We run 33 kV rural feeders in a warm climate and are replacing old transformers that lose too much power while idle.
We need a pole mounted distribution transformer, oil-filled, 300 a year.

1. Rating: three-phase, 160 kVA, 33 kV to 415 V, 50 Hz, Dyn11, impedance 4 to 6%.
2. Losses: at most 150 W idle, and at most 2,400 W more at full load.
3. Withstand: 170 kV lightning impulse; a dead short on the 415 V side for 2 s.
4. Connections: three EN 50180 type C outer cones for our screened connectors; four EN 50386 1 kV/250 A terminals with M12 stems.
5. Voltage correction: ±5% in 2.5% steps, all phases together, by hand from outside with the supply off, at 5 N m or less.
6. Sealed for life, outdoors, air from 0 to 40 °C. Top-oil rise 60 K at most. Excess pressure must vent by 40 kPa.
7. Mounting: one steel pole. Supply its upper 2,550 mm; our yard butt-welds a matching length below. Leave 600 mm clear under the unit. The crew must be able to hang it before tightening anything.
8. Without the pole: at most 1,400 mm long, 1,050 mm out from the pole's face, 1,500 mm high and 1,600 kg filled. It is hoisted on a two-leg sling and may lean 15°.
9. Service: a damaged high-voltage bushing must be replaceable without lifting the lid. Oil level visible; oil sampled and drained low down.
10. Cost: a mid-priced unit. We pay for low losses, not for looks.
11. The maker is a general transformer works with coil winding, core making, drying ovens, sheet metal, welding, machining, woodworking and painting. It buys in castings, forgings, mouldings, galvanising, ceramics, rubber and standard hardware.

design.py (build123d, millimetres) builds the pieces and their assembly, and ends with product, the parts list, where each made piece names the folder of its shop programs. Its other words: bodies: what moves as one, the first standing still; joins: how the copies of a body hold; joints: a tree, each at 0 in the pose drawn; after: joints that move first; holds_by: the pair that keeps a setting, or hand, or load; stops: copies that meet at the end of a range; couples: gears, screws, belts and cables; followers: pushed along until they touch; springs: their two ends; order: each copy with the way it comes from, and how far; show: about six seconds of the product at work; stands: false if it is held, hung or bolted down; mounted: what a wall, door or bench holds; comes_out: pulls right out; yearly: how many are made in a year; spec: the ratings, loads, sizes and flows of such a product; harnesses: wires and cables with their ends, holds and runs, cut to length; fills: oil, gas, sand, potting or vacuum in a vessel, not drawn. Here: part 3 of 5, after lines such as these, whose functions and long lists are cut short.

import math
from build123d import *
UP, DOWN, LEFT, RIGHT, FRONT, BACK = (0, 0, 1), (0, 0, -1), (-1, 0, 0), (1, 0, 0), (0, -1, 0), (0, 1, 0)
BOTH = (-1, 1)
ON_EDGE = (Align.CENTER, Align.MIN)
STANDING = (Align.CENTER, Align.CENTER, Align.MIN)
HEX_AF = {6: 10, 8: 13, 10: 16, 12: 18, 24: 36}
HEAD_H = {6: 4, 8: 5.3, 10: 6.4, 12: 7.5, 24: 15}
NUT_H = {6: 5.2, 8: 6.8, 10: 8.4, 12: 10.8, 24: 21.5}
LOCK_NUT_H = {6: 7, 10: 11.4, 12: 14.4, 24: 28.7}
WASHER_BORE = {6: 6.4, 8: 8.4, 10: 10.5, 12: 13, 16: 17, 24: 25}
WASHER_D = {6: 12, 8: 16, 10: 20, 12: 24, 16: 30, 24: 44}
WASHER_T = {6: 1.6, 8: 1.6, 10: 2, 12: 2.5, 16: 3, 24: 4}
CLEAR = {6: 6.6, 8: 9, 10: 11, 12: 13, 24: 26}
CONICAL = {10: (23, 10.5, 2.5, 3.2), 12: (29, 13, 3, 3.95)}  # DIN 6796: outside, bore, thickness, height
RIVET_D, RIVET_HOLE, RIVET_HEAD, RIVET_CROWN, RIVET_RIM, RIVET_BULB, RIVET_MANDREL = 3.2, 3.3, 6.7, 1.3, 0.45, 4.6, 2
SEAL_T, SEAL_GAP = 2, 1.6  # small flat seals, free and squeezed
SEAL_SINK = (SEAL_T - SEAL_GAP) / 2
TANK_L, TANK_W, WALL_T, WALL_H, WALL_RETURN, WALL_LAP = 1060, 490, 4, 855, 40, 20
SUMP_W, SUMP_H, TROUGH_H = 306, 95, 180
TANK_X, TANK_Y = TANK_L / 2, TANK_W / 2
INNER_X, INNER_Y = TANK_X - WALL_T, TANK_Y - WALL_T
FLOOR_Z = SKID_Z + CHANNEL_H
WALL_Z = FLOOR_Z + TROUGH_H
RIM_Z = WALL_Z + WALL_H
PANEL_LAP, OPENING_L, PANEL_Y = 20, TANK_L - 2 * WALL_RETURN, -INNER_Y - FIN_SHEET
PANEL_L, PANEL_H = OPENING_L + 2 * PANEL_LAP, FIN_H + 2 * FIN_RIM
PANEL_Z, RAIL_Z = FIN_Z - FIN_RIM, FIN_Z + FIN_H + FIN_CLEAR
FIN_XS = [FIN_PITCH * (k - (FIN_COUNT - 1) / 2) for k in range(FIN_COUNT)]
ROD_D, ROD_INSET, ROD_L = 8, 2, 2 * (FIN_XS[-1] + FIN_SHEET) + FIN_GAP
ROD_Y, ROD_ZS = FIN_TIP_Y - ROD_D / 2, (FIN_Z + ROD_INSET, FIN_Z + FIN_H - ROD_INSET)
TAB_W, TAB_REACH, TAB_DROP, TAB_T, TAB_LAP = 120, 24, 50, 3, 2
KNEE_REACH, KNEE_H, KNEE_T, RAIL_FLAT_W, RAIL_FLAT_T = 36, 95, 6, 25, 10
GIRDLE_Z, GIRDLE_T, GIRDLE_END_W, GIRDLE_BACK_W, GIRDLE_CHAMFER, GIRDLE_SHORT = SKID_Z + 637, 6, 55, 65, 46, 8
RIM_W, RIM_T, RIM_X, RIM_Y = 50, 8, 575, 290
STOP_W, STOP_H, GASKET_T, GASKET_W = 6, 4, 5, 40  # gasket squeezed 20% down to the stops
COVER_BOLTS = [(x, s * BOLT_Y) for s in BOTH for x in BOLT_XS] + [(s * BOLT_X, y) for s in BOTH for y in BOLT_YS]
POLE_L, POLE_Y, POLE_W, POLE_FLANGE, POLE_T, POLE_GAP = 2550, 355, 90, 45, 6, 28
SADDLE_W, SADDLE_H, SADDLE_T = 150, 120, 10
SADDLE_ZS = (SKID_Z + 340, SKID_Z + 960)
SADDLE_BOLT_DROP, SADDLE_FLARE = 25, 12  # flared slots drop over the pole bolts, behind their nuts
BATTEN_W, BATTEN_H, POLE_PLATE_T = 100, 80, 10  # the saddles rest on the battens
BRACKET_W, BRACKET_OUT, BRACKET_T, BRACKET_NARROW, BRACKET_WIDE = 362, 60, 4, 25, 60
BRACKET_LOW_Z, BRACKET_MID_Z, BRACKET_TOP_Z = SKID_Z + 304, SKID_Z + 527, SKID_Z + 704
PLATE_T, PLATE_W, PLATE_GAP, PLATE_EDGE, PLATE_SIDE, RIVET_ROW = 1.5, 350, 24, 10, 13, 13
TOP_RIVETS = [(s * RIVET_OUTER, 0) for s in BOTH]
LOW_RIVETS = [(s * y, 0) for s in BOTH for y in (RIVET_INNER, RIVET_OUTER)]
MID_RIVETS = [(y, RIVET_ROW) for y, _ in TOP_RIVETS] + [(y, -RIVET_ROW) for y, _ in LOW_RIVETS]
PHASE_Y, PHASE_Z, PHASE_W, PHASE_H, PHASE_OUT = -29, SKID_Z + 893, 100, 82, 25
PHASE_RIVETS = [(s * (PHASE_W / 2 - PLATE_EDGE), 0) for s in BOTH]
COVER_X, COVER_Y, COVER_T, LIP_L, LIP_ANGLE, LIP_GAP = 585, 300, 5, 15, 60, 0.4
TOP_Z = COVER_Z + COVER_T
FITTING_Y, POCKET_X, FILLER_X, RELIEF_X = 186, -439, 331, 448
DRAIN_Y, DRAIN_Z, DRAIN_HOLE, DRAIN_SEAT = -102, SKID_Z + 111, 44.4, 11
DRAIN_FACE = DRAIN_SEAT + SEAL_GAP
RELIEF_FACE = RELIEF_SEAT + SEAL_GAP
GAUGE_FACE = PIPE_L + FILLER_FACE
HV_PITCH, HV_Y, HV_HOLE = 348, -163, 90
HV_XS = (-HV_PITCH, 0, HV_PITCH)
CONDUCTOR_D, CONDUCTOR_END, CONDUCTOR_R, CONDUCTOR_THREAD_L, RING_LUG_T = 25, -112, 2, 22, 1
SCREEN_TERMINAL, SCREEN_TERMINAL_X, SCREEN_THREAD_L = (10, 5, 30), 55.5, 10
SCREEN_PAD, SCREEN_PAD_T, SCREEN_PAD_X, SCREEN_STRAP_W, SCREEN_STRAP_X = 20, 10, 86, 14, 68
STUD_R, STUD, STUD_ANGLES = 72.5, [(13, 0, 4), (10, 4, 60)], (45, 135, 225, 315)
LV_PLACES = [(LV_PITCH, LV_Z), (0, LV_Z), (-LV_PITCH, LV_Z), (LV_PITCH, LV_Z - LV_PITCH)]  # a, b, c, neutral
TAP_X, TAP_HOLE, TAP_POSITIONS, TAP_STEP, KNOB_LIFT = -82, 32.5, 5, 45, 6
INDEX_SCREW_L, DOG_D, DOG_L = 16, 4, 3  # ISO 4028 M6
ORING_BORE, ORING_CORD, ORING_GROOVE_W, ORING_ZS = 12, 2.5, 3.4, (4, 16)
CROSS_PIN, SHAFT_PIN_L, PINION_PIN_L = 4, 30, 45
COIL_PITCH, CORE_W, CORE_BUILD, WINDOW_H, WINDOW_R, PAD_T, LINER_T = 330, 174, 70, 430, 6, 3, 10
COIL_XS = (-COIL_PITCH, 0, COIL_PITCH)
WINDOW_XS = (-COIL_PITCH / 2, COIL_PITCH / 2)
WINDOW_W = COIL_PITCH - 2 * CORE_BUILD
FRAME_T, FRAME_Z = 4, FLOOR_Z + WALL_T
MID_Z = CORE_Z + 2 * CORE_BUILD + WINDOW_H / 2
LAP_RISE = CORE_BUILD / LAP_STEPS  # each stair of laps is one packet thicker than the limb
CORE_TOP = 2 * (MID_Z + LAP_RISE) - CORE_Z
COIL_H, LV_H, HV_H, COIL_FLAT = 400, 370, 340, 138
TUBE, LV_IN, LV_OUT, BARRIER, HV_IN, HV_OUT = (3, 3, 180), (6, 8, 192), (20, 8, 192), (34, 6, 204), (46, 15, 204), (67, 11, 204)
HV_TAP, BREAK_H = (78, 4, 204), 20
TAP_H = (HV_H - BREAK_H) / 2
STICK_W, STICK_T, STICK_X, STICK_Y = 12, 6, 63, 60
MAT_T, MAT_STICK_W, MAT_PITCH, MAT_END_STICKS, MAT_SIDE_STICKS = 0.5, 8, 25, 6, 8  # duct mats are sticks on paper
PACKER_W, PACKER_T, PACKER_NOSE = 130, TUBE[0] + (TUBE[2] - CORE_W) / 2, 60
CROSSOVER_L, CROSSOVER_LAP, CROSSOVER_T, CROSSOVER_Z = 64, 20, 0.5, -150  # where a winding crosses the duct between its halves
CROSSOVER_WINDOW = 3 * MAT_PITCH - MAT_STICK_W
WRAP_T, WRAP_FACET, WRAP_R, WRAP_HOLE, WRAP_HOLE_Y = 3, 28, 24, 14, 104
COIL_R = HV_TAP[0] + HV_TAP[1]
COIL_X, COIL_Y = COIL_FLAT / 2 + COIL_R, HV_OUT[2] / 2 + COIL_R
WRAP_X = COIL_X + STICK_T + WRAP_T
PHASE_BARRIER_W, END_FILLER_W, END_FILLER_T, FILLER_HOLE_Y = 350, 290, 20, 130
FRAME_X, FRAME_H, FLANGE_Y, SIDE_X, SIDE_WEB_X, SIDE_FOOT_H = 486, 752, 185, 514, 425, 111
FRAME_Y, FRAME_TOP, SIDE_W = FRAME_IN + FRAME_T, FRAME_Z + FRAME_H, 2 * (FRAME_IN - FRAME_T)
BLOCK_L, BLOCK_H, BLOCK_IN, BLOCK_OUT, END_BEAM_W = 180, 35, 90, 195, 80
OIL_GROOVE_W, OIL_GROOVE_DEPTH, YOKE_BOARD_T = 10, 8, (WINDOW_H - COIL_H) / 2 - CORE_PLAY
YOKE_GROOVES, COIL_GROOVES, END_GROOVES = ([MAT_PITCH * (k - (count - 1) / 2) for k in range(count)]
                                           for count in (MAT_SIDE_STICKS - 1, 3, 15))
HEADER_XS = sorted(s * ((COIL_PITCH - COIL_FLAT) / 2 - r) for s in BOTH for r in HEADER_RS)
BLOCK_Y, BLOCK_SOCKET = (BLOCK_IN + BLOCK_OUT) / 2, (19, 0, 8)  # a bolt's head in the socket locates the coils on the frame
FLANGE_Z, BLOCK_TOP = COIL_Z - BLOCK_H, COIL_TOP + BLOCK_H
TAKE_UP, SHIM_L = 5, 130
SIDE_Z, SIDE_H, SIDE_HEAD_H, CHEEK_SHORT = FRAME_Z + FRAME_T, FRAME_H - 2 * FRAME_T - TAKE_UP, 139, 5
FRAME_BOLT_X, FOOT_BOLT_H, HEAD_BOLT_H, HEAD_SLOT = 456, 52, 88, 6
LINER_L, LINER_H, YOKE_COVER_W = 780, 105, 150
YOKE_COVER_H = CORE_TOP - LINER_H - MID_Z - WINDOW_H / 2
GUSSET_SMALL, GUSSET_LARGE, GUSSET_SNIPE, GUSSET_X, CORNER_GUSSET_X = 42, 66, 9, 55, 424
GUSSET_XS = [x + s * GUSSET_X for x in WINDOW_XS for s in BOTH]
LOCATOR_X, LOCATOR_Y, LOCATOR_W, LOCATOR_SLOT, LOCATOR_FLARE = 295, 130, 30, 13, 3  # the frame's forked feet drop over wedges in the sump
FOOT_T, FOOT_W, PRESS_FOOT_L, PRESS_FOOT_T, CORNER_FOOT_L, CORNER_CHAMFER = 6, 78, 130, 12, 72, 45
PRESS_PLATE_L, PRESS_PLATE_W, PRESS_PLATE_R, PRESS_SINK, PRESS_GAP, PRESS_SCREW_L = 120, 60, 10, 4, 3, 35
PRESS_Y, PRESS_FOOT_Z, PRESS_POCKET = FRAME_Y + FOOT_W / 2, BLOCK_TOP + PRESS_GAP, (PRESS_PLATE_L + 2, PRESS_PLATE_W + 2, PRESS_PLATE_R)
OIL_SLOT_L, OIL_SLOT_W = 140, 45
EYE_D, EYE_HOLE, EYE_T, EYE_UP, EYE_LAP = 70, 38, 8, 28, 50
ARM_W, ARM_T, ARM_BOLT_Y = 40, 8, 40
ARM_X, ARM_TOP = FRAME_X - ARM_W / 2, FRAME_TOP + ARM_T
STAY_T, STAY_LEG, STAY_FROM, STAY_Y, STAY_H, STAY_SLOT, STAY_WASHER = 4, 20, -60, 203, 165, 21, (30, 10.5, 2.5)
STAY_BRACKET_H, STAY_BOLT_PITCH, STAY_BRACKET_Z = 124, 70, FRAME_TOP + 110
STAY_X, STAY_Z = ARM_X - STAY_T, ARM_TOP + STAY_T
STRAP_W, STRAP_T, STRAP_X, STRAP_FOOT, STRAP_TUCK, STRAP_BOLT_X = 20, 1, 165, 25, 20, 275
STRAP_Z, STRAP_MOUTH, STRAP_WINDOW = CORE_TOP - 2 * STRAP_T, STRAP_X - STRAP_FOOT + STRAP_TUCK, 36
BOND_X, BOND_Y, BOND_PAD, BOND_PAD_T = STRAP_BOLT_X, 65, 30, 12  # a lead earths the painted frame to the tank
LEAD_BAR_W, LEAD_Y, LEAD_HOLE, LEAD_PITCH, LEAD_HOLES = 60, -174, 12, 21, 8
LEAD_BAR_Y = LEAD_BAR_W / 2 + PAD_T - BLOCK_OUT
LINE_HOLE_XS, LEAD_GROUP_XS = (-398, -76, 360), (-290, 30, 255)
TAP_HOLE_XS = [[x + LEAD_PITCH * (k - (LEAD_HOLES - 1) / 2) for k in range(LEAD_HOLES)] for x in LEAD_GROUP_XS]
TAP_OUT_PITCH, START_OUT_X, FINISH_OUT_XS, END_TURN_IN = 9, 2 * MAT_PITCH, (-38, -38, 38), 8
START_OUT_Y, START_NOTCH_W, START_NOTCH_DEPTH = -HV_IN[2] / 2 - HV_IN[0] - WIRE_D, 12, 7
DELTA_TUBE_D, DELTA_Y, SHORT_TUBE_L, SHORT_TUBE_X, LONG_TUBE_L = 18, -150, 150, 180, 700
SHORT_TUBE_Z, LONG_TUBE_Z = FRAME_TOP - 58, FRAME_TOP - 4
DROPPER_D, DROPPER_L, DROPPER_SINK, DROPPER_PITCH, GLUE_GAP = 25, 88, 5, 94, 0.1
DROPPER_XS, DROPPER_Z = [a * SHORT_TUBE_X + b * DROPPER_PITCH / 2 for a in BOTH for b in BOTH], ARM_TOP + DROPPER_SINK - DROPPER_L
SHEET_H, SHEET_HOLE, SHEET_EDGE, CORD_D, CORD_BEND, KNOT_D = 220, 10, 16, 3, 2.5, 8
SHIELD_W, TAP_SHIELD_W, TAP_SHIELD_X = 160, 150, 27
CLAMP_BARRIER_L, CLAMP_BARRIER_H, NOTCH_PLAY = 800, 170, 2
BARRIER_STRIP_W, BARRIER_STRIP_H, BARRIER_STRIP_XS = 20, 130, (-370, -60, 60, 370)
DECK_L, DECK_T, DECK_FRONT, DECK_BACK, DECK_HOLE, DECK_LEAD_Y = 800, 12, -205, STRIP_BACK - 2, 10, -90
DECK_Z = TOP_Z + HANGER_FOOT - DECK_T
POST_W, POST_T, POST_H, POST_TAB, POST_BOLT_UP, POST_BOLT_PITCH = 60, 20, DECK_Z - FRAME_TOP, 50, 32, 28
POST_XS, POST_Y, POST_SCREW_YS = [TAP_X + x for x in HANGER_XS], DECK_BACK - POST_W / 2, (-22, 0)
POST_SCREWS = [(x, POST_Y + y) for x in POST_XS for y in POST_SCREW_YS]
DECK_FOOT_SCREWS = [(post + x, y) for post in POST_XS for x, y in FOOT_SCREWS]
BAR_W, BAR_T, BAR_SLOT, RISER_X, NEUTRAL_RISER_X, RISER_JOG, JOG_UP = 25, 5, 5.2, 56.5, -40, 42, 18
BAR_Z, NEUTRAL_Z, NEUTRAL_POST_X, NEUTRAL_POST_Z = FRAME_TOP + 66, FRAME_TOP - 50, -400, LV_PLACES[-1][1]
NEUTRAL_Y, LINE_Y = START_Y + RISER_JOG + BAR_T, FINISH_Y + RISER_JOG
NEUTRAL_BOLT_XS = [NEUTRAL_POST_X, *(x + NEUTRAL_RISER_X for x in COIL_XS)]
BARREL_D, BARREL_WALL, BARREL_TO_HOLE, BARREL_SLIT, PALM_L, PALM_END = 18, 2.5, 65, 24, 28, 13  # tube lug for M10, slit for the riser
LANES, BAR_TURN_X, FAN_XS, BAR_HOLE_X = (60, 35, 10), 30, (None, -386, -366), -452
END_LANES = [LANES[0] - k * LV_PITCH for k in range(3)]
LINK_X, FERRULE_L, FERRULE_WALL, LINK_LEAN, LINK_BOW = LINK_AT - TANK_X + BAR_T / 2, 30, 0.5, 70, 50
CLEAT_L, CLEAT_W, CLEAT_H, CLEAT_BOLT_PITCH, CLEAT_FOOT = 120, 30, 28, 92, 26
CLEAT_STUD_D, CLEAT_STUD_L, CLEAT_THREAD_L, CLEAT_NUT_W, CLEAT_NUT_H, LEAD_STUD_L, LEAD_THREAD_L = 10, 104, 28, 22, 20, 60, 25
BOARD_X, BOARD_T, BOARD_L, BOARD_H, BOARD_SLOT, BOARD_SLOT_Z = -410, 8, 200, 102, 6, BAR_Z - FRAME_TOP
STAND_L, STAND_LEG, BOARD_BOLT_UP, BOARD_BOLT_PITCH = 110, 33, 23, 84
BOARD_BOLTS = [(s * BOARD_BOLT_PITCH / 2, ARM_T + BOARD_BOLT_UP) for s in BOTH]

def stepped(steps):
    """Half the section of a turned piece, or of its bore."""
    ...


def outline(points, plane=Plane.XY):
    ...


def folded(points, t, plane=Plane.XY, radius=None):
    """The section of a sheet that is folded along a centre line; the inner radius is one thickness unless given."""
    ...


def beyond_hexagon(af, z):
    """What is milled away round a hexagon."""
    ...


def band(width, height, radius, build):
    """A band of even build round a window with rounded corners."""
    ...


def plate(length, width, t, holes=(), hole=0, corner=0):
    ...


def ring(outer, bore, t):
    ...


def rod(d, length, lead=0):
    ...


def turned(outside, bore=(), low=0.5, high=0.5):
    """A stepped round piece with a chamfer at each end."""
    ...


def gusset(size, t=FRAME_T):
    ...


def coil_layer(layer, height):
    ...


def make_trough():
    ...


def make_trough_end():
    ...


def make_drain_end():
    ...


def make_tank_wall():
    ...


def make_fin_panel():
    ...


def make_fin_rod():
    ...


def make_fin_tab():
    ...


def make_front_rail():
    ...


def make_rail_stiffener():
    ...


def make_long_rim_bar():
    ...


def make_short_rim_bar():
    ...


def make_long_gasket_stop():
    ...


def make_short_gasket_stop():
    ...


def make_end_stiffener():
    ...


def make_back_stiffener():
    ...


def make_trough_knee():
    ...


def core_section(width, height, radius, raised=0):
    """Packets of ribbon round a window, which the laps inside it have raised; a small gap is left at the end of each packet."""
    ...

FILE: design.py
def make_outer_core_loop():
    with BuildPart() as loop:
        with BuildSketch():
            add(core_section(2 * COIL_PITCH, WINDOW_H + 2 * CORE_BUILD, WINDOW_R + CORE_BUILD, LAP_RISE))
            with Locations((STRAP_MOUTH, STRAP_Z - MID_Z)):  # the last turns end here, over the earth strap
                Rectangle(STRAP_TUCK, STRAP_T, align=(Align.MAX, Align.MIN), mode=Mode.SUBTRACT)
                Rectangle(STRAP_WINDOW, CORE_TOP - STRAP_Z, align=Align.MIN, mode=Mode.SUBTRACT)
        extrude(amount=CORE_W / 2, both=True)
    return loop.part


def make_limb_packer():
    end, nose = WINDOW_H / 2, PACKER_T / 2 * math.tan(math.radians(PACKER_NOSE))
    with BuildPart() as packer:
        extrude(outline([(-end - nose, 0), (end, 0), (end, PACKER_T), (nose - end, PACKER_T)], Plane.YZ), PACKER_W / 2, both=True)
    return packer.part


def make_inner_tube():
    return coil_layer(TUBE, COIL_H)


def make_lv_inner_winding():
    return coil_layer(LV_IN, LV_H)


def make_lv_outer_winding():
    """The foil of the inner turns runs on without a cut, across the duct between the two ends of its mat."""
    duct = STICK_T / 2 - LV_OUT[2] / 2 - LV_OUT[0]
    half = [(x, (STICK_T - CROSSOVER_T) / 2) for x in (CROSSOVER_L / 2 - CROSSOVER_LAP, CROSSOVER_L / 2)]
    crossing = [(-x, duct + y) for x, y in half[::-1]] + [(x, duct - y) for x, y in half]
    with BuildPart() as winding:
        add(coil_layer(LV_OUT, LV_H))
        extrude(folded(crossing, CROSSOVER_T, radius=2 * CROSSOVER_T), LV_H / 2, both=True)
    return winding.part


def make_main_barrier():
    return coil_layer(BARRIER, COIL_H)


def make_hv_inner_winding():
    return coil_layer(HV_IN, HV_H)


def make_hv_outer_winding():
    return coil_layer(HV_OUT, HV_H)


def make_tap_winding():
    return coil_layer(HV_TAP, TAP_H)


def make_break_collar():
    return coil_layer(HV_TAP, BREAK_H)


def make_lv_inner_collar():
    return coil_layer(LV_IN, (COIL_H - LV_H) / 2)


def make_lv_outer_collar():
    return coil_layer(LV_OUT, (COIL_H - LV_H) / 2)


def make_hv_inner_collar():
    return coil_layer(HV_IN, (COIL_H - HV_H) / 2)


def make_hv_start_collar():
    with BuildPart() as collar:
        add(make_hv_inner_collar())
        with Locations((START_OUT_X, -HV_IN[2] / 2 - HV_IN[0])):  # the start lead rises here, in its tube
            Box(START_NOTCH_W, 2 * START_NOTCH_DEPTH, COIL_H, mode=Mode.SUBTRACT)
    return collar.part


def make_hv_outer_collar():
    return coil_layer((HV_OUT[0], COIL_R - HV_OUT[0], HV_OUT[2]), (COIL_H - HV_H) / 2)


def duct_mat(under, over, corner_sticks, window=None, riser=False):
    """Fills the duct between two layers, with a window (x, width, from, to) for a crossover or a lead, and no stick where a riser lies."""
    inside, radius, flat = under[0] + under[1], over[0], over[2]
    length, width = COIL_FLAT + 2 * radius, flat + 2 * radius
    with BuildPart() as mat:
        with BuildSketch():
            for quarter, (a, b) in enumerate(((1, 1), (-1, 1), (-1, -1), (1, -1))):
                with Locations((a * COIL_FLAT / 2, b * flat / 2)):
                    with PolarLocations(radius, corner_sticks, 90 * quarter + 45 / corner_sticks, 90):
                        Rectangle(radius, MAT_STICK_W)
            with GridLocations(MAT_PITCH, 0, MAT_END_STICKS, 1):
                Rectangle(MAT_STICK_W, width)
            with GridLocations(0, MAT_PITCH, 1, MAT_SIDE_STICKS):
                Rectangle(length, MAT_STICK_W)
            add(band(length, width, radius, radius), mode=Mode.SUBTRACT)
            RectangleRounded(COIL_FLAT + 2 * inside, under[2] + 2 * inside, inside, mode=Mode.SUBTRACT)
            if riser:
                with Locations((RISER_X, width / 2)):
                    Rectangle(BAR_W, radius, mode=Mode.SUBTRACT)
            add(band(length - 2 * MAT_T, width - 2 * MAT_T, radius - MAT_T, MAT_T))
        extrude(amount=COIL_H / 2, both=True)
        if window:
            x, wide, low, high = window
            with Locations((x, -width / 2, low)):
                Box(wide, radius, high - low, align=STANDING, mode=Mode.SUBTRACT)
    return mat.part


def make_lv_duct_mat():
    """The strip is fed in under the running foil; its notched ends meet above and below it."""
    return duct_mat(LV_IN, LV_OUT, 1, (0, CROSSOVER_WINDOW, -LV_H / 2, LV_H / 2))


def make_inner_gap_mat():
    return duct_mat(LV_OUT, BARRIER, 1, riser=True)


def make_outer_gap_mat():
    return duct_mat(BARRIER, HV_IN, 2, (START_OUT_X, START_NOTCH_W, HV_H / 2, COIL_H / 2))


def make_hv_duct_mat():
    return duct_mat(HV_IN, HV_OUT, 3, (0, CROSSOVER_WINDOW, CROSSOVER_Z - STICK_T, CROSSOVER_Z + STICK_T))


def make_duct_stick():
    return plate(STICK_W, STICK_T, COIL_H)


def make_phase_wrap():
    reach, facet = COIL_R + STICK_T + WRAP_T / 2, math.radians(WRAP_FACET)
    centre, corner = Vector(COIL_FLAT / 2, HV_OUT[2] / 2), reach / math.cos(facet / 2)
    side = [centre + Vector(corner, 0).rotate(Axis.Z, WRAP_FACET * (k + 0.5)) for k in range(3)]
    with BuildPart() as wrap:
        extrude(folded([(p.X, -p.Y) for p in side[::-1]] + side, WRAP_T, radius=WRAP_R), COIL_H / 2, both=True)
        for s in BOTH:  # oil holes in the last facets
            way = Vector(1, 0).rotate(Axis.Z, s * 2 * WRAP_FACET)
            with Locations(Plane(Vector(centre.X, s * centre.Y) + way * reach, z_dir=way)):
                Hole(WRAP_HOLE / 2, WRAP_T)
        with Locations(*[Plane.YZ * Pos(s * WRAP_HOLE_Y, 0) for s in BOTH]):
            Hole(WRAP_HOLE / 2)
    return wrap.part


def make_phase_barrier():
    return plate(PHASE_BARRIER_W, COIL_H, COIL_PITCH - 2 * WRAP_X)


def make_end_filler():
    return plate(END_FILLER_W, COIL_H, END_FILLER_T, [(s * FILLER_HOLE_Y, 0) for s in BOTH], WRAP_HOLE)


def grooved_block(length, width, height, xs, ys=()):
    """The coils bear on the lands, and the oil reaches their ducts by grooves at these x and y."""
    with BuildPart() as block:
        Box(length, width, height, align=STANDING)
        with BuildSketch(Plane.XY.offset(height)):
            with Locations(*[(x, 0) for x in xs]):
                Rectangle(OIL_GROOVE_W, width)
            if ys:
                with Locations(*[(0, y) for y in ys]):
                    Rectangle(length, OIL_GROOVE_W)
        extrude(amount=-OIL_GROOVE_DEPTH, mode=Mode.SUBTRACT)
    return block.part


def make_yoke_board():
    return grooved_block(WINDOW_W - 2 * WINDOW_R, 2 * BLOCK_IN, YOKE_BOARD_T, HEADER_XS, YOKE_GROOVES)


def make_coil_block():
    with BuildPart() as block:
        add(grooved_block(BLOCK_L, BLOCK_OUT - BLOCK_IN, BLOCK_H, HEADER_XS, COIL_GROOVES))
        revolve(stepped([BLOCK_SOCKET]), Axis.Z, mode=Mode.SUBTRACT)
    return block.part


def make_press_block():
    with BuildPart() as block:
        add(grooved_block(BLOCK_L, BLOCK_OUT - BLOCK_IN, BLOCK_H, HEADER_XS, COIL_GROOVES))
        with BuildSketch():  # the press plate lies in here
            RectangleRounded(*PRESS_POCKET)
        extrude(amount=PRESS_SINK, mode=Mode.SUBTRACT)
    return block.part


def make_end_block():
    return grooved_block(2 * BLOCK_OUT, END_BEAM_W, BLOCK_H, END_GROOVES)


def make_core_pad():
    # the earth strap passes the upper pad
    return plate(2 * (COIL_PITCH - CORE_BUILD), CORE_W, PAD_T, [(STRAP_MOUTH + STRAP_WINDOW / 2, 0)], STRAP_WINDOW)


def make_yoke_cover():
    """Keeps flakes of ribbon in a lapped joint, or the risers off the yoke."""
    return plate(YOKE_COVER_W, YOKE_COVER_H, PAD_T)


def make_yoke_liner():
    return plate(LINER_L, LINER_H, LINER_T)


# Clamp frame

def make_bottom_clamp():
    t, y, z = FRAME_T / 2, FRAME_Y - FRAME_T / 2, FLANGE_Z - FRAME_Z - FRAME_T / 2
    with BuildPart() as clamp:
        extrude(folded([(-FLANGE_Y, z), (-y, z), (-y, t), (y, t), (y, z), (FLANGE_Y, z)], FRAME_T, Plane.YZ), FRAME_X, both=True)
        with Locations(*[Plane.XZ * Pos(s * FRAME_BOLT_X, FRAME_T + FOOT_BOLT_H) for s in BOTH]):
            Hole(CLEAR[12] / 2)
        with GridLocations(COIL_PITCH, 2 * BLOCK_Y, 2, 2):
            Hole(CLEAR[10] / 2)
    return clamp.part


def make_top_clamp():
    t, y, z = -FRAME_T / 2, FRAME_Y - FRAME_T / 2, BLOCK_TOP - FRAME_TOP
    with BuildPart() as clamp:
        extrude(folded([(-y, z), (-y, t), (y, t), (y, z)], FRAME_T, Plane.YZ), FRAME_X, both=True)
        with BuildSketch():
            with GridLocations(COIL_PITCH, 0, 2, 1):
                SlotOverall(OIL_SLOT_L, OIL_SLOT_W)
            with GridLocations(2 * ARM_X, 2 * ARM_BOLT_Y, 2, 2):
                Circle(CLEAR[10] / 2)
        extrude(amount=-FRAME_T, mode=Mode.SUBTRACT)
        with Locations(*[Plane.XZ * Pos(s * FRAME_BOLT_X, -FRAME_T - TAKE_UP - HEAD_BOLT_H) for s in BOTH]):
            Hole(CLEAR[12] / 2)
    return clamp.part


def make_side_plate():
    t = FRAME_T / 2
    lip, web, face = FRAME_X - SIDE_X, SIDE_WEB_X - SIDE_X - t, -t
    low, high = SIDE_FOOT_H - t, SIDE_H - SIDE_HEAD_H + t
    with BuildPart() as side:
        extrude(folded([(lip, t), (web, t), (web, low), (face, low), (face, high), (web, high), (web, SIDE_H - t), (lip, SIDE_H - t)],
                       FRAME_T, Plane.XZ), SIDE_W / 2, both=True)
        with Locations(*[(ARM_X - SIDE_X, s * ARM_BOLT_Y, SIDE_H) for s in BOTH]):
            Hole(CLEAR[10] / 2, FRAME_T)
    return side.part


def cheek(height, bolt, slot=0):
    """Closes a recess of the side plate, and takes the bolt through the clamp."""
    web = SIDE_WEB_X - SIDE_X - FRAME_T
    with BuildPart() as part:
        with BuildSketch():
            Polygon((web, CHEEK_SHORT), (FRAME_X - SIDE_X, CHEEK_SHORT), (0, height), (web, height), align=None)
            with Locations((FRAME_BOLT_X - SIDE_X, bolt + slot / 2)):
                if slot:
                    SlotCenterToCenter(slot, CLEAR[12], rotation=90, mode=Mode.SUBTRACT)
                else:
                    Circle(CLEAR[12] / 2, mode=Mode.SUBTRACT)
        extrude(amount=FRAME_T / 2, both=True)
    return part.part


def make_lower_cheek():
    return cheek(SIDE_FOOT_H, FOOT_BOLT_H)


def make_upper_cheek():
    return cheek(SIDE_HEAD_H, HEAD_BOLT_H, HEAD_SLOT)  # the slot lets the top clamp be drawn down


def make_small_gusset():
    return gusset(GUSSET_SMALL)


def make_large_gusset():
    return gusset(GUSSET_LARGE)


def make_press_foot():
    return plate(PRESS_FOOT_L, FOOT_W, PRESS_FOOT_T, [(0, 0)], 12)


def make_corner_foot():
    with BuildPart() as foot:
        with BuildSketch() as blank:
            Rectangle(CORNER_FOOT_L, FOOT_W)
            chamfer(blank.vertices().sort_by_distance((CORNER_FOOT_L, FOOT_W))[0], CORNER_CHAMFER)
        extrude(amount=FOOT_T / 2, both=True)
    return foot.part


def make_locator_foot():
    t = FRAME_T / 2
    with BuildPart() as foot:
        extrude(folded([(t, GUSSET_SMALL), (t, t), (GUSSET_SMALL, t)], FRAME_T, Plane.XZ), LOCATOR_W / 2, both=True)
        with BuildSketch():
            SlotCenterPoint((GUSSET_SMALL, 0), (LOCATOR_Y - FRAME_Y, 0), LOCATOR_SLOT)
        extrude(amount=FRAME_T, mode=Mode.SUBTRACT)
        chamfer(foot.edges().filter_by(Axis.Z).group_by(Axis.X)[-1].sort_by(Axis.Y)[1:3], LOCATOR_FLARE)
    return foot.part


def make_press_plate():
    return plate(PRESS_PLATE_L, PRESS_PLATE_W, FOOT_T, corner=PRESS_PLATE_R)


def make_clamp_shim():
    with BuildPart() as shim:
        with BuildSketch():
            Rectangle(ARM_W, SHIM_L)
            with Locations(*[(-ARM_W / 2, s * ARM_BOLT_Y) for s in BOTH]):  # open slots pass the arm bolts
                SlotCenterToCenter(ARM_W, CLEAR[10], mode=Mode.SUBTRACT)
        extrude(amount=TAKE_UP)
    return shim.part


def make_lifting_eye():
    with BuildPart() as eye:
        with BuildSketch():
            Circle(EYE_D / 2)
            Rectangle(EYE_D, EYE_UP + EYE_LAP, align=(Align.CENTER, Align.MAX))
            Circle(EYE_HOLE / 2, mode=Mode.SUBTRACT)
        extrude(amount=EYE_T)
    return eye.part


def make_cross_arm():
    return plate(ARM_W, 2 * BLOCK_OUT, ARM_T, [(0, y) for y in (LEAD_BAR_Y, -ARM_BOLT_Y, ARM_BOLT_Y)], CLEAR[10])


def stay_arm(hand):
    """An angle that lies on the cross arm, its short leg up on the outer side."""
    with BuildPart() as arm:
        with BuildSketch(Plane.XZ.offset(-STAY_Y)):
            Rectangle(ARM_W, STAY_T, align=ON_EDGE)
            with Locations((hand * (ARM_W - STAY_T) / 2, 0)):
                Rectangle(STAY_T, STAY_LEG, align=ON_EDGE)
        extrude(amount=STAY_Y - STAY_FROM)
        with GridLocations(0, 2 * ARM_BOLT_Y, 1, 2):
            Hole(CLEAR[10] / 2)
    return arm.part


def make_left_stay_arm():
    return stay_arm(-1)


def make_right_stay_arm():
    return stay_arm(1)


def make_right_upright():
    with BuildPart() as upright:
        with BuildSketch():
            with Locations((ARM_W / 2 - STAY_T, 0)):
                Rectangle(ARM_W, STAY_T, align=Align.MAX)
                Rectangle(STAY_T, STAY_LEG, align=Align.MAX)
        extrude(amount=STAY_H)
        with BuildSketch(Plane.XZ):
            with Locations(*[(-STAY_T, STAY_BRACKET_Z - STAY_Z + s * STAY_BOLT_PITCH / 2) for s in BOTH]):
                SlotOverall(STAY_SLOT, CLEAR[10], rotation=90)
        extrude(amount=STAY_T, mode=Mode.SUBTRACT)
    return upright.part


def make_left_upright():
    with BuildPart() as upright:
        mirror(make_right_upright(), Plane.YZ)
    return upright.part


def make_earth_strap():
    t, top = STRAP_T / 2, FRAME_TOP + BOND_PAD_T - STRAP_Z + STRAP_T / 2
    with BuildPart() as strap:
        extrude(folded([(-STRAP_FOOT, t), (0, t), (0, top), (STRAP_BOLT_X - STRAP_X + STRAP_W / 2, top)], STRAP_T, Plane.XZ), STRAP_W / 2,
                both=True)
        with Locations((STRAP_BOLT_X - STRAP_X, 0)):
            Hole(CLEAR[6] / 2)
    return strap.part


# High-voltage leads and barriers

def make_lead_bar():
    with BuildPart() as bar:
        with BuildSketch():
            Rectangle(2 * FRAME_X, LEAD_BAR_W)
            with Locations(*[(x, LEAD_Y - LEAD_BAR_Y) for group in (LINE_HOLE_XS, *TAP_HOLE_XS) for x in group]):
                Circle(LEAD_HOLE / 2, mode=Mode.SUBTRACT)
            with GridLocations(2 * FRAME_X, 0, 2, 1):  # open slots for the studs
                SlotCenterToCenter(ARM_W, CLEAR[CLEAT_STUD_D], mode=Mode.SUBTRACT)
        extrude(amount=ARM_T)
        with Locations(*[(x, DELTA_Y - LEAD_BAR_Y) for x in DROPPER_XS]):
            Hole((DROPPER_D + GLUE_GAP) / 2, DROPPER_SINK)
    return bar.part


def make_lead_bar_stud():
    return rod(CLEAT_STUD_D, LEAD_STUD_L, 1)


def make_tube_dropper():
    with BuildPart() as dropper:
        Cylinder(DROPPER_D / 2, DROPPER_L, align=STANDING)
        with Locations(*[Plane.YZ * Pos(0, z - DROPPER_Z) for z in (SHORT_TUBE_Z, LONG_TUBE_Z)]):
            Hole(DELTA_TUBE_D / 2)
    return dropper.part


def make_delta_tube():
    return ring(DELTA_TUBE_D - GLUE_GAP, LEAD_HOLE, SHORT_TUBE_L)


def make_long_delta_tube():
    return ring(DELTA_TUBE_D - GLUE_GAP, LEAD_HOLE, LONG_TUBE_L)


def make_clamp_barrier():
    """Stands on the blocks, astride the press feet and their gussets."""
    foot = PRESS_GAP + PRESS_FOOT_T + NOTCH_PLAY
    with BuildPart() as barrier:
        with BuildSketch():
            Rectangle(CLAMP_BARRIER_L, CLAMP_BARRIER_H, align=ON_EDGE)
            with Locations(*[(x, 0) for x in WINDOW_XS]):
                Rectangle(PRESS_FOOT_L + 2 * NOTCH_PLAY, foot, align=ON_EDGE, mode=Mode.SUBTRACT)
            with Locations(*[(x, 0) for x in GUSSET_XS]):
                Rectangle(FRAME_T + 2 * NOTCH_PLAY, foot + GUSSET_LARGE, align=ON_EDGE, mode=Mode.SUBTRACT)
        extrude(amount=PAD_T)
    return barrier.part


def make_barrier_strip():
    return plate(BARRIER_STRIP_W, BARRIER_STRIP_H, EYE_T)


def make_lead_shield():
    return plate(SHIELD_W, FRAME_TOP - BLOCK_TOP, PAD_T)


def make_tap_shield():
    return plate(TAP_SHIELD_W, ARM_TOP - BLOCK_TOP, PAD_T)


def make_barrier_sheet():
    holes = [(a * (FRAME_X - SHEET_EDGE), b * (SHEET_H / 2 - SHEET_EDGE)) for a in BOTH for b in BOTH]
    return plate(2 * FRAME_X, SHEET_H, PAD_T, holes, SHEET_HOLE)


def sheet_cord(*over):
    """Passes the frame's end, goes round the edge of each barrier sheet and back through its hole, and is knotted."""
    r = CORD_D / 2
    edge, hole, outside, knot = FRAME_X + r, FRAME_X - SHEET_EDGE + SHEET_HOLE / 2 - r, BLOCK_OUT + PAD_T + r, BLOCK_OUT - KNOT_D / 2 - 1
    half = [*over, (edge, outside), (hole, outside), (hole, knot), (edge - CORD_BEND, knot)]
    with BuildPart() as cord:
        with BuildLine() as path:
            FilletPolyline(*[(x, -y) for x, y in half[::-1]], *half, radius=CORD_BEND)
        with BuildSketch(Plane(path.wire() @ 0, z_dir=path.wire() % 0)):
            Circle(r)
        sweep()
        with Locations((edge, -knot), (edge, knot)):
            Sphere(KNOT_D / 2)
    return cord.part


def make_upper_cord():
    return sheet_cord()


def make_lower_cord():
    return sheet_cord((SIDE_X + CORD_D / 2, SIDE_W / 2 + 1), (SIDE_X - FRAME_T + CORD_D / 2, END_FILLER_W / 2 + 1),
                      (FRAME_X + CORD_D / 2, BLOCK_OUT - KNOT_D - CORD_D))


# Low-voltage bars

def riser(top):
    """Runs the whole height of the foil, and steps out round the top clamp."""
    jog = COIL_H / 2 + JOG_UP
    with BuildPart() as bar:
        extrude(folded([(0, -LV_H / 2), (0, jog), (RISER_JOG, jog), (RISER_JOG, top - MID_Z)], BAR_T, Plane.YZ), BAR_W / 2, both=True)
    return bar.part


def make_line_riser():
    return riser(BAR_Z - BARREL_TO_HOLE + BARREL_SLIT)


def make_neutral_riser():
    with BuildPart() as bar:
        add(riser(NEUTRAL_Z + BAR_W / 2))
        with Locations(Plane.XZ * Pos(0, NEUTRAL_Z - MID_Z)):
            Hole(CLEAR[10] / 2)
    return bar.part


def make_riser_lug():
    """A tube, pressed flat at one end."""
    palm, spread, bore = PALM_END - PALM_L, math.pi * (BARREL_D - BARREL_WALL) / 2 - BARREL_WALL, BARREL_D - 2 * BARREL_WALL
    shoulder = palm - 1.2 * BARREL_D
    with BuildPart() as lug:
        for d, t, mode in ((BARREL_D, 2 * BARREL_WALL, Mode.ADD), (bore, 0.1, Mode.SUBTRACT)):
            with BuildSketch(Plane.XY.offset(shoulder)):
                Circle(d / 2)
            with BuildSketch(Plane.XY.offset(palm)):
                SlotCenterToCenter(spread, t)
            loft(mode=mode)
        with Locations((0, 0, -BARREL_TO_HOLE)):
            add(ring(BARREL_D, bore, BARREL_TO_HOLE + shoulder))
            Box(BAR_W, BAR_SLOT, BARREL_SLIT, align=STANDING, mode=Mode.SUBTRACT)
        with BuildSketch(Plane.XY.offset(palm)):
            SlotCenterToCenter(spread, 2 * BARREL_WALL)
        extrude(amount=PALM_L)
        with Locations(Plane.XZ):
            Hole(WASHER_BORE[10] / 2)
    return lug.part

def make_riser_spacer():
    return plate(BAR_W, BAR_W, LINE_Y - NEUTRAL_Y - BAR_T)


def make_lashing():
    """Cord drawn slantwise round a riser, its spacer and the neutral bar."""
    across, deep = math.sqrt(2) * (BAR_W + CORD_D) + 1, LINE_Y - NEUTRAL_Y + BAR_T + CORD_D
    with BuildPart() as cord:
        with BuildSketch(mode=Mode.PRIVATE) as way:
            RectangleRounded(across, deep, CORD_BEND)
        with BuildSketch(Plane.XZ), Locations((across / 2, 0)):
            Circle(CORD_D / 2)
        sweep(path=way.wire())
        with Locations((0, (deep + KNOT_D) / 2 - 1)):
            Sphere(KNOT_D / 2)
    return cord.part


def phase_bar(k):
    """On edge from the lug of its coil, along its lane and through the terminal board to its link."""
    lug, turn, y = COIL_XS[k] + RISER_X, COIL_XS[k] + BAR_TURN_X, LINE_Y - BAR_T
    fan = [(FAN_XS[k], LANES[k]), (FAN_XS[k], END_LANES[k])] if FAN_XS[k] else []
    with BuildPart() as bar:
        extrude(folded([(lug + BAR_W / 2, y), (turn, y), (turn, LANES[k]), *fan, (BAR_HOLE_X - BAR_W / 2, END_LANES[k])], BAR_T), BAR_W / 2,
                both=True)
        with Locations(Plane((lug, y), z_dir=BACK), Plane((BAR_HOLE_X, END_LANES[k]), z_dir=BACK)):
            Hole(CLEAR[10] / 2, BAR_T)
    return bar.part


def make_phase_bar_a():
    return phase_bar(0)


def make_phase_bar_b():
    return phase_bar(1)


def make_phase_bar_c():
    return phase_bar(2)


def make_neutral_bar():
    return plate(BAR_W - 2 * NEUTRAL_POST_X, BAR_W, BAR_T, [(x, 0) for x in NEUTRAL_BOLT_XS], CLEAR[10])


def make_neutral_post():
    span = NEUTRAL_POST_Z - NEUTRAL_Z
    return plate(BAR_W, span + BAR_W, BAR_T, [(0, s * span / 2) for s in BOTH], CLEAR[10])


def braid(start, end, twist, bow):
    """A flat braid between two pressed ferrules. Each end is a plane at its hole, with x across the braid and z along its run."""
    first, last = start.offset(FERRULE_L / 2), end.offset(-FERRULE_L / 2)
    run = Edge.make_bezier(first.origin, first.offset(bow).origin, last.offset(-bow).origin, last.origin)
    with BuildPart() as part:
        for u in (k / 12 for k in range(13)):
            across = (start.x_dir * math.cos(twist * u) + end.x_dir * math.sin(twist * u)).project_to_plane(Plane((0, 0, 0), z_dir=run % u))
            with BuildSketch(Plane(run @ u, across, run % u)):
                Rectangle(BAR_W - 2 * FERRULE_WALL, BAR_T - 2 * FERRULE_WALL)
        loft()
        for plane, d in ((start, CLEAR[10]), (end, CLEAR[12])):
            with Locations(plane):
                Box(BAR_W, BAR_T, FERRULE_L)
                Cylinder(d / 2, BAR_T, rotation=(90, 0, 0), mode=Mode.SUBTRACT)
    return part.part


def make_phase_link():
    """From the bolt of its bar up to its stem, with a quarter twist."""
    y, z = LV_PLACES[0]
    stem = Vector(LINK_X - BAR_HOLE_X, y - END_LANES[0] + BAR_T, z - BAR_Z)
    across, along = (Vector(way).rotate(Axis.X, -LINK_LEAN) for way in (FRONT, UP))
    return braid(Plane.XY, Plane(stem, across, along), math.pi / 2, LINK_BOW)


def make_neutral_link():
    """From the bolt of the neutral post round to its stem."""
    stem = Vector(LINK_X - NEUTRAL_POST_X, LV_PLACES[-1][0] - NEUTRAL_Y)
    return braid(Plane((0, 0, 0), UP, LEFT), Plane(stem, UP, FRONT), 0, LINK_BOW)


def make_cleat():
    with BuildPart() as cleat:
        add(plate(CLEAT_W, CLEAT_L, CLEAT_H, [(0, s * CLEAT_BOLT_PITCH / 2) for s in BOTH], CLEAR[CLEAT_STUD_D]))
        with Locations(*[(0, y - LANES[1]) for y in LANES]):
            Box(CLEAT_W, BAR_SLOT, BAR_W, mode=Mode.SUBTRACT)
    return cleat.part


def make_cleat_support():
    top = BAR_Z - CLEAT_H - FRAME_TOP - FRAME_T / 2
    with BuildPart() as support:
        extrude(folded([(-CLEAT_W / 2, top), (CLEAT_FOOT, top), (CLEAT_FOOT, 0)], FRAME_T, Plane.XZ), CLEAT_L / 2, both=True)
        with GridLocations(0, CLEAT_BOLT_PITCH, 1, 2):
            Hole(CLEAR[CLEAT_STUD_D] / 2)
    return support.part


def make_cleat_stud():
    return rod(CLEAT_STUD_D, CLEAT_STUD_L, 1)


def make_cleat_nut():
    return plate(CLEAT_NUT_W, CLEAT_NUT_W, CLEAT_NUT_H, [(0, 0)], CLEAT_STUD_D)


def make_terminal_board():
    with BuildPart() as board:
        with BuildSketch():
            with Locations((END_LANES[1], 0)):
                Rectangle(BOARD_L, BOARD_H, align=ON_EDGE)
            with Locations(*[(lane, BOARD_SLOT_Z) for lane in END_LANES]):
                SlotCenterToCenter(BAR_W, BOARD_SLOT, rotation=90, mode=Mode.SUBTRACT)
            with Locations(*BOARD_BOLTS):
                Circle(CLEAR[6] / 2, mode=Mode.SUBTRACT)
        extrude(amount=BOARD_T)
    return board.part


def make_board_stand():
    """An angle from the edge of the left stay arm up to the terminal board."""
    t = STAY_T / 2
    with BuildPart() as stand:
        extrude(folded([(ARM_W - FRAME_X - BOARD_X, ARM_T + t), (-t, ARM_T + t), (-t, ARM_T + STAND_LEG)], STAY_T, Plane.XZ), STAND_L / 2,
                both=True)
        with Locations(*[Plane.YZ * Pos(*place) for place in BOARD_BOLTS]):
            Hole(CLEAR[6] / 2)
    return stand.part


# Standard parts

def hexagon(d, height):
    af = HEX_AF[d]
    corner = af / math.sqrt(3)
    with BuildPart() as part:
        Cylinder(corner, height, align=STANDING)
        chamfer(part.edges().filter_by(GeomType.CIRCLE), 0.06 * af)
        extrude(beyond_hexagon(af, 0), height, mode=Mode.SUBTRACT)
    return part.part


def make_bolt(d, length):
    with BuildPart() as bolt:
        add(hexagon(d, HEAD_H[d]))
        add(turned([(d, -length, 0)], low=0.6, high=0))
    return bolt.part


def make_nut(d):
    with BuildPart() as nut:
        add(hexagon(d, NUT_H[d]))
        Hole(d / 2)
    return nut.part


def make_lock_nut(d):
    af = HEX_AF[d]
    with BuildPart() as nut:
        add(hexagon(d, NUT_H[d]))
        with Locations((0, 0, NUT_H[d])):  # the crown holds the nylon insert
            Cone(0.47 * af, 0.4 * af, LOCK_NUT_H[d] - NUT_H[d], align=STANDING)
        Hole(d / 2)
    return nut.part


def make_washer(d):
    return ring(WASHER_D[d], WASHER_BORE[d], WASHER_T[d])


def make_conical_washer(outer, bore, t, height):
    with BuildPart() as washer:
        revolve(outline([(outer / 2, 0), (outer / 2, t), (bore / 2, height), (bore / 2, height - t)], Plane.XZ), Axis.Z)
    return washer.part


def socket_screw(steps, key, depth, edge):
    with BuildPart() as screw:
        add(turned(steps, low=0.6, high=edge))
        with BuildSketch(Plane.XY.offset(steps[-1][2])):
            RegularPolygon(key / 2, 6, major_radius=False)
        extrude(amount=-depth, mode=Mode.SUBTRACT)
    return screw.part


def make_cap_screw(length):
    return socket_screw([(6, -length, 0), (10, 0, 6)], 5, 3.3, 0.5)


def make_button_screw(length):
    return socket_screw([(6, -length, 0), (10.5, 0, 3.3)], 4, 2, 2.4)


def make_set_screw(d, length):
    return socket_screw([(d, -length, 0)], d / 2, 0.39 * length, 0)


def make_index_screw():
    return socket_screw([(DOG_D, -DOG_L, 0), (6, 0, INDEX_SCREW_L - DOG_L)], 3, 3.5, 0)


def make_o_ring():
    with BuildPart() as seal:
        Torus((ORING_BORE + ORING_CORD) / 2, ORING_CORD / 2)
    return seal.part


def make_spring_pin(length):
    with BuildPart() as pin:
        add(turned([(CROSS_PIN, -length, 0)], [(0.6 * CROSS_PIN, -length, 0)], 0.4, 0.4))
        with Locations((0, -CROSS_PIN / 2, -length / 2)):
            Box(0.12 * CROSS_PIN, CROSS_PIN, length, mode=Mode.SUBTRACT)
    return pin.part


def make_rivet():
    bore, back = RIVET_MANDREL / 2, -PLATE_T - BRACKET_T
    with BuildPart() as body:
        with BuildSketch(Plane.XZ):
            with BuildLine():
                Polyline((RIVET_HEAD / 2, RIVET_RIM), (RIVET_HEAD / 2, 0), (RIVET_D / 2, 0), (RIVET_D / 2, back))
                # swollen by the mandrel
                Spline((RIVET_D / 2, back), (RIVET_BULB / 2, back - 0.4 * RIVET_D), (0.54 * RIVET_D, back - RIVET_D),
                       tangents=((1, 0), (-0.2, -1)))
                Polyline((0.54 * RIVET_D, back - RIVET_D), (bore, back - RIVET_D), (bore, RIVET_CROWN))
                ThreePointArc((bore, RIVET_CROWN), (0.32 * RIVET_HEAD, RIVET_RIM + 0.72 * (RIVET_CROWN - RIVET_RIM)),
                              (RIVET_HEAD / 2, RIVET_RIM))
            make_face()
        revolve(axis=Axis.Z)
    return body.part


def make_rivet_mandrel():
    tail = -PLATE_T - BRACKET_T - RIVET_D
    return turned([(0.92 * RIVET_D, tail - 0.4 * RIVET_D, tail), (RIVET_MANDREL, tail, 0.3 * RIVET_CROWN)], high=0)


# Places

def at(x, y, z, axis=UP, x_dir=None):
    """A place whose z runs along the axis; on an upright face its y points up, unless x_dir turns it."""
    return Location(Plane((x, y, z), x_dir or (RIGHT if axis[2] else Vector(UP).cross(Vector(axis))), axis))


def out(distance):
    return Pos(0, 0, distance)


def behind(distance):
    """On the far side of a stack that thick, facing away from it."""
    return Pos(0, 0, -distance) * Rot(180, 0, 0)


SIDES, ENDS = ((-1, FRONT), (1, BACK)), ((-1, LEFT), (1, RIGHT))
COILS = [Pos(x, 0, MID_Z) for x in COIL_XS]
END_STICKS = [Pos(x, s * (TUBE[2] / 2 + TUBE[0] + TUBE[1] + STICK_T / 2), -COIL_H / 2) for s in BOTH for x in (-STICK_X, 0, STICK_X)]
SIDE_STICKS = [Pos(a * (COIL_X + STICK_T / 2), y, -COIL_H / 2) * Rot(0, 0, 90) for a in BOTH for y in (-STICK_Y, 0, STICK_Y)]
DRAIN_WALL = at(-INNER_X, DRAIN_Y, DRAIN_Z, LEFT)
DRAIN = DRAIN_WALL * out(DRAIN_FACE)
RELIEF = Pos(RELIEF_X, FITTING_Y, TOP_Z + RELIEF_FACE)
GAUGE = Pos(FILLER_X, FITTING_Y, TOP_Z + GAUGE_FACE)
TAP = Pos(TAP_X, 0, TOP_Z)
HV = [Pos(x, HV_Y, TOP_Z) for x in HV_XS]
STUDS = [p * Rot(0, 0, a) * Pos(STUD_R, 0) for p in HV for a in STUD_ANGLES]
LV = [at(-TANK_X, y, z, LEFT) for y, z in LV_PLACES]
BRACKETS = [at(-TANK_X, 0, z, LEFT) for z in (BRACKET_TOP_Z, BRACKET_MID_Z, BRACKET_LOW_Z)]
PHASE_SUPPORT = at(-TANK_X, PHASE_Y, PHASE_Z, LEFT)
RIVETS = [p * Pos(u, v, BRACKET_OUT + PLATE_T) for p, holes in zip(BRACKETS, (TOP_RIVETS, MID_RIVETS, LOW_RIVETS)) for u, v in holes]
RIVETS += [PHASE_SUPPORT * Pos(u, v, PHASE_OUT + PLATE_T) for u, v in PHASE_RIVETS]

# Bolted joints: the face on the head's side
COVER_SEATS = [Pos(x, y, TOP_Z) for x, y in COVER_BOLTS]
POLE_SEATS = [at(0, POLE_Y + POLE_W + POLE_PLATE_T, z - SADDLE_BOLT_DROP, BACK) for z in SADDLE_ZS]
FRAME_SEATS = [at(a * FRAME_BOLT_X, s * FRAME_Y, z, way)
               for z in (SIDE_Z + FOOT_BOLT_H, SIDE_Z + SIDE_H - HEAD_BOLT_H) for s, way in SIDES for a in BOTH]
PRESS_SEATS = [Pos(x, s * PRESS_Y, BLOCK_TOP) for s in BOTH for x in WINDOW_XS]
BLOCK_SEATS = [Pos(x, s * BLOCK_Y, FLANGE_Z) for s in BOTH for x in WINDOW_XS]
ARM_SEATS = [Pos(a * ARM_X, s * ARM_BOLT_Y, STAY_Z) for a in BOTH for s in BOTH]
LEAD_BAR_SEATS = [Pos(a * ARM_X, LEAD_BAR_Y, ARM_TOP + ARM_T) for a in BOTH]
STAY_SEATS = [at(a * STAY_X, STAY_Y + STAY_T, STAY_BRACKET_Z + s * STAY_BOLT_PITCH / 2, BACK) for a in BOTH for s in BOTH]
CLEAT_SEATS = [Pos(x, LANES[1] + s * CLEAT_BOLT_PITCH / 2, BAR_Z + CLEAT_H) for x in COIL_XS for s in BOTH]
BAR_SEATS = [at(x + RISER_X, LINE_Y + BAR_T / 2, BAR_Z, BACK) for x in COIL_XS]
BAR_SEATS += [at(x, NEUTRAL_Y + BAR_T / 2, NEUTRAL_Z, BACK) for x in NEUTRAL_BOLT_XS]
BAR_SEATS += [at(BAR_HOLE_X, y + BAR_T / 2, BAR_Z, BACK) for y in END_LANES]
BAR_SEATS += [at(NEUTRAL_POST_X, NEUTRAL_Y + BAR_T / 2, NEUTRAL_POST_Z, BACK)]
TERMINAL_SEATS = [p * behind(RING_LUG_T - CONDUCTOR_END) for p in HV]
SCREEN_SEATS = [p * Pos(x, 0, z + STRAP_T) for p in HV for x, z in ((SCREEN_TERMINAL_X, SCREEN_TERMINAL[2]), (SCREEN_PAD_X, SCREEN_PAD_T))]
DECK_SEATS = [Pos(x, y, DECK_Z + DECK_T) for x, y in POST_SCREWS] + [at(x, y, DECK_Z, DOWN) for x, y in DECK_FOOT_SCREWS]
POST_SEATS = [at(x - POST_T / 2, POST_Y + s * POST_BOLT_PITCH / 2, FRAME_TOP + POST_BOLT_UP, LEFT) for x in POST_XS for s in BOTH]
BOARD_SEATS = [at(BOARD_X + BOARD_T, y, FRAME_TOP + z, RIGHT) for y, z in BOARD_BOLTS]
BOND_PADS = [Pos(STRAP_BOLT_X, 0, FRAME_TOP), Pos(BOND_X, BOND_Y, FRAME_TOP), at(BOND_X, INNER_Y, STAY_BRACKET_Z, FRONT)]
BOND_SEATS = [p * out(BOND_PAD_T) for p in BOND_PADS[1:]]
STRAP_SEATS = [BOND_PADS[0] * out(BOND_PAD_T + STRAP_T)] + [p * out(RING_LUG_T) for p in BOND_SEATS]
COVER_GRIP, POLE_GRIP = COVER_T + STOP_H + RIM_T, POLE_PLATE_T + POLE_W + SADDLE_T
ARM_GRIP, CLEAT_GRIP = STAY_T + ARM_T + 2 * FRAME_T + TAKE_UP, 2 * CLEAT_H + FRAME_T

if __name__ == "__main__":
    def each(piece, places, offset=Location()):
        return [place * offset * piece for place in places]

    washer = {d: make_washer(d) for d in HEX_AF}
    nut = {d: make_nut(d) for d in (10, 12)}
    lock_nut = {d: make_lock_nut(d) for d in LOCK_NUT_H}
    conical = {d: make_conical_washer(*sizes) for d, sizes in CONICAL.items()}
    sunk, squeezed = out(-SEAL_SINK), out(-SEAL_GAP - SEAL_SINK)
    assembly = Compound(children=[
        Pos(0, 0, WALL_Z) * make_tank_wall(),  # Tank wall-1
        Pos(0, 0, FLOOR_Z) * make_trough(),  # Trough-1
        at(WALL_T - INNER_X, 0, FLOOR_Z, LEFT) * make_drain_end(),  # Drain end-1
        at(INNER_X - WALL_T, 0, FLOOR_Z, RIGHT) * make_trough_end(),  # Trough end-1
        at(0, -INNER_Y, PANEL_Z, UP, LEFT) * make_fin_panel(),  # Fin panel-1
        *each(make_fin_rod(), [at(-ROD_L / 2, ROD_Y, z, RIGHT) for z in ROD_ZS]),  # Fin rod
        Pos(0, ROD_Y + TAB_LAP, ROD_ZS[1] + ROD_D / 2) * make_fin_tab(),  # Fin tab-1
        at(0, PANEL_Y, (RAIL_Z + RIM_Z) / 2, FRONT) * make_front_rail(),  # Front rail-1
        Pos(0, PANEL_Y + RAIL_FLAT_W / 2, PANEL_Z + PANEL_H) * make_rail_stiffener(),  # Rail stiffener-1
        *each(make_trough_knee(), [at(x, WALL_T - INNER_Y, FLOOR_Z + SUMP_H + WALL_T, RIGHT) for x in FIN_XS]),  # Trough knee
        *each(make_long_rim_bar(), [Rot(0, 0, a) * Pos(0, RIM_Y - RIM_W / 2, RIM_Z) for a in (180, 0)]),  # Long rim bar
        *each(make_short_rim_bar(), [Rot(0, 0, a) * Pos(0, RIM_X - RIM_W / 2, RIM_Z) for a in (90, -90)]),  # Short rim bar
        *each(make_long_gasket_stop(), [Rot(0, 0, a) * Pos(0, RIM_Y - STOP_W / 2, RIM_Z + RIM_T) for a in (180, 0)]),  # Long gasket stop
        *each(make_short_gasket_stop(), [Rot(0, 0, a) * Pos(0, RIM_X - STOP_W / 2, RIM_Z + RIM_T) for a in (90, -90)]),  # Short gasket stop
        *each(make_end_stiffener(), [Pos(s * TANK_X, (GIRDLE_BACK_W + GIRDLE_SHORT) / 2, GIRDLE_Z) * Rot(0, 0, -90 * s) for s in BOTH]),  # End stiffener
        Pos(0, TANK_Y + GIRDLE_BACK_W / 2, GIRDLE_Z) * make_back_stiffener(),  # Back stiffener-1
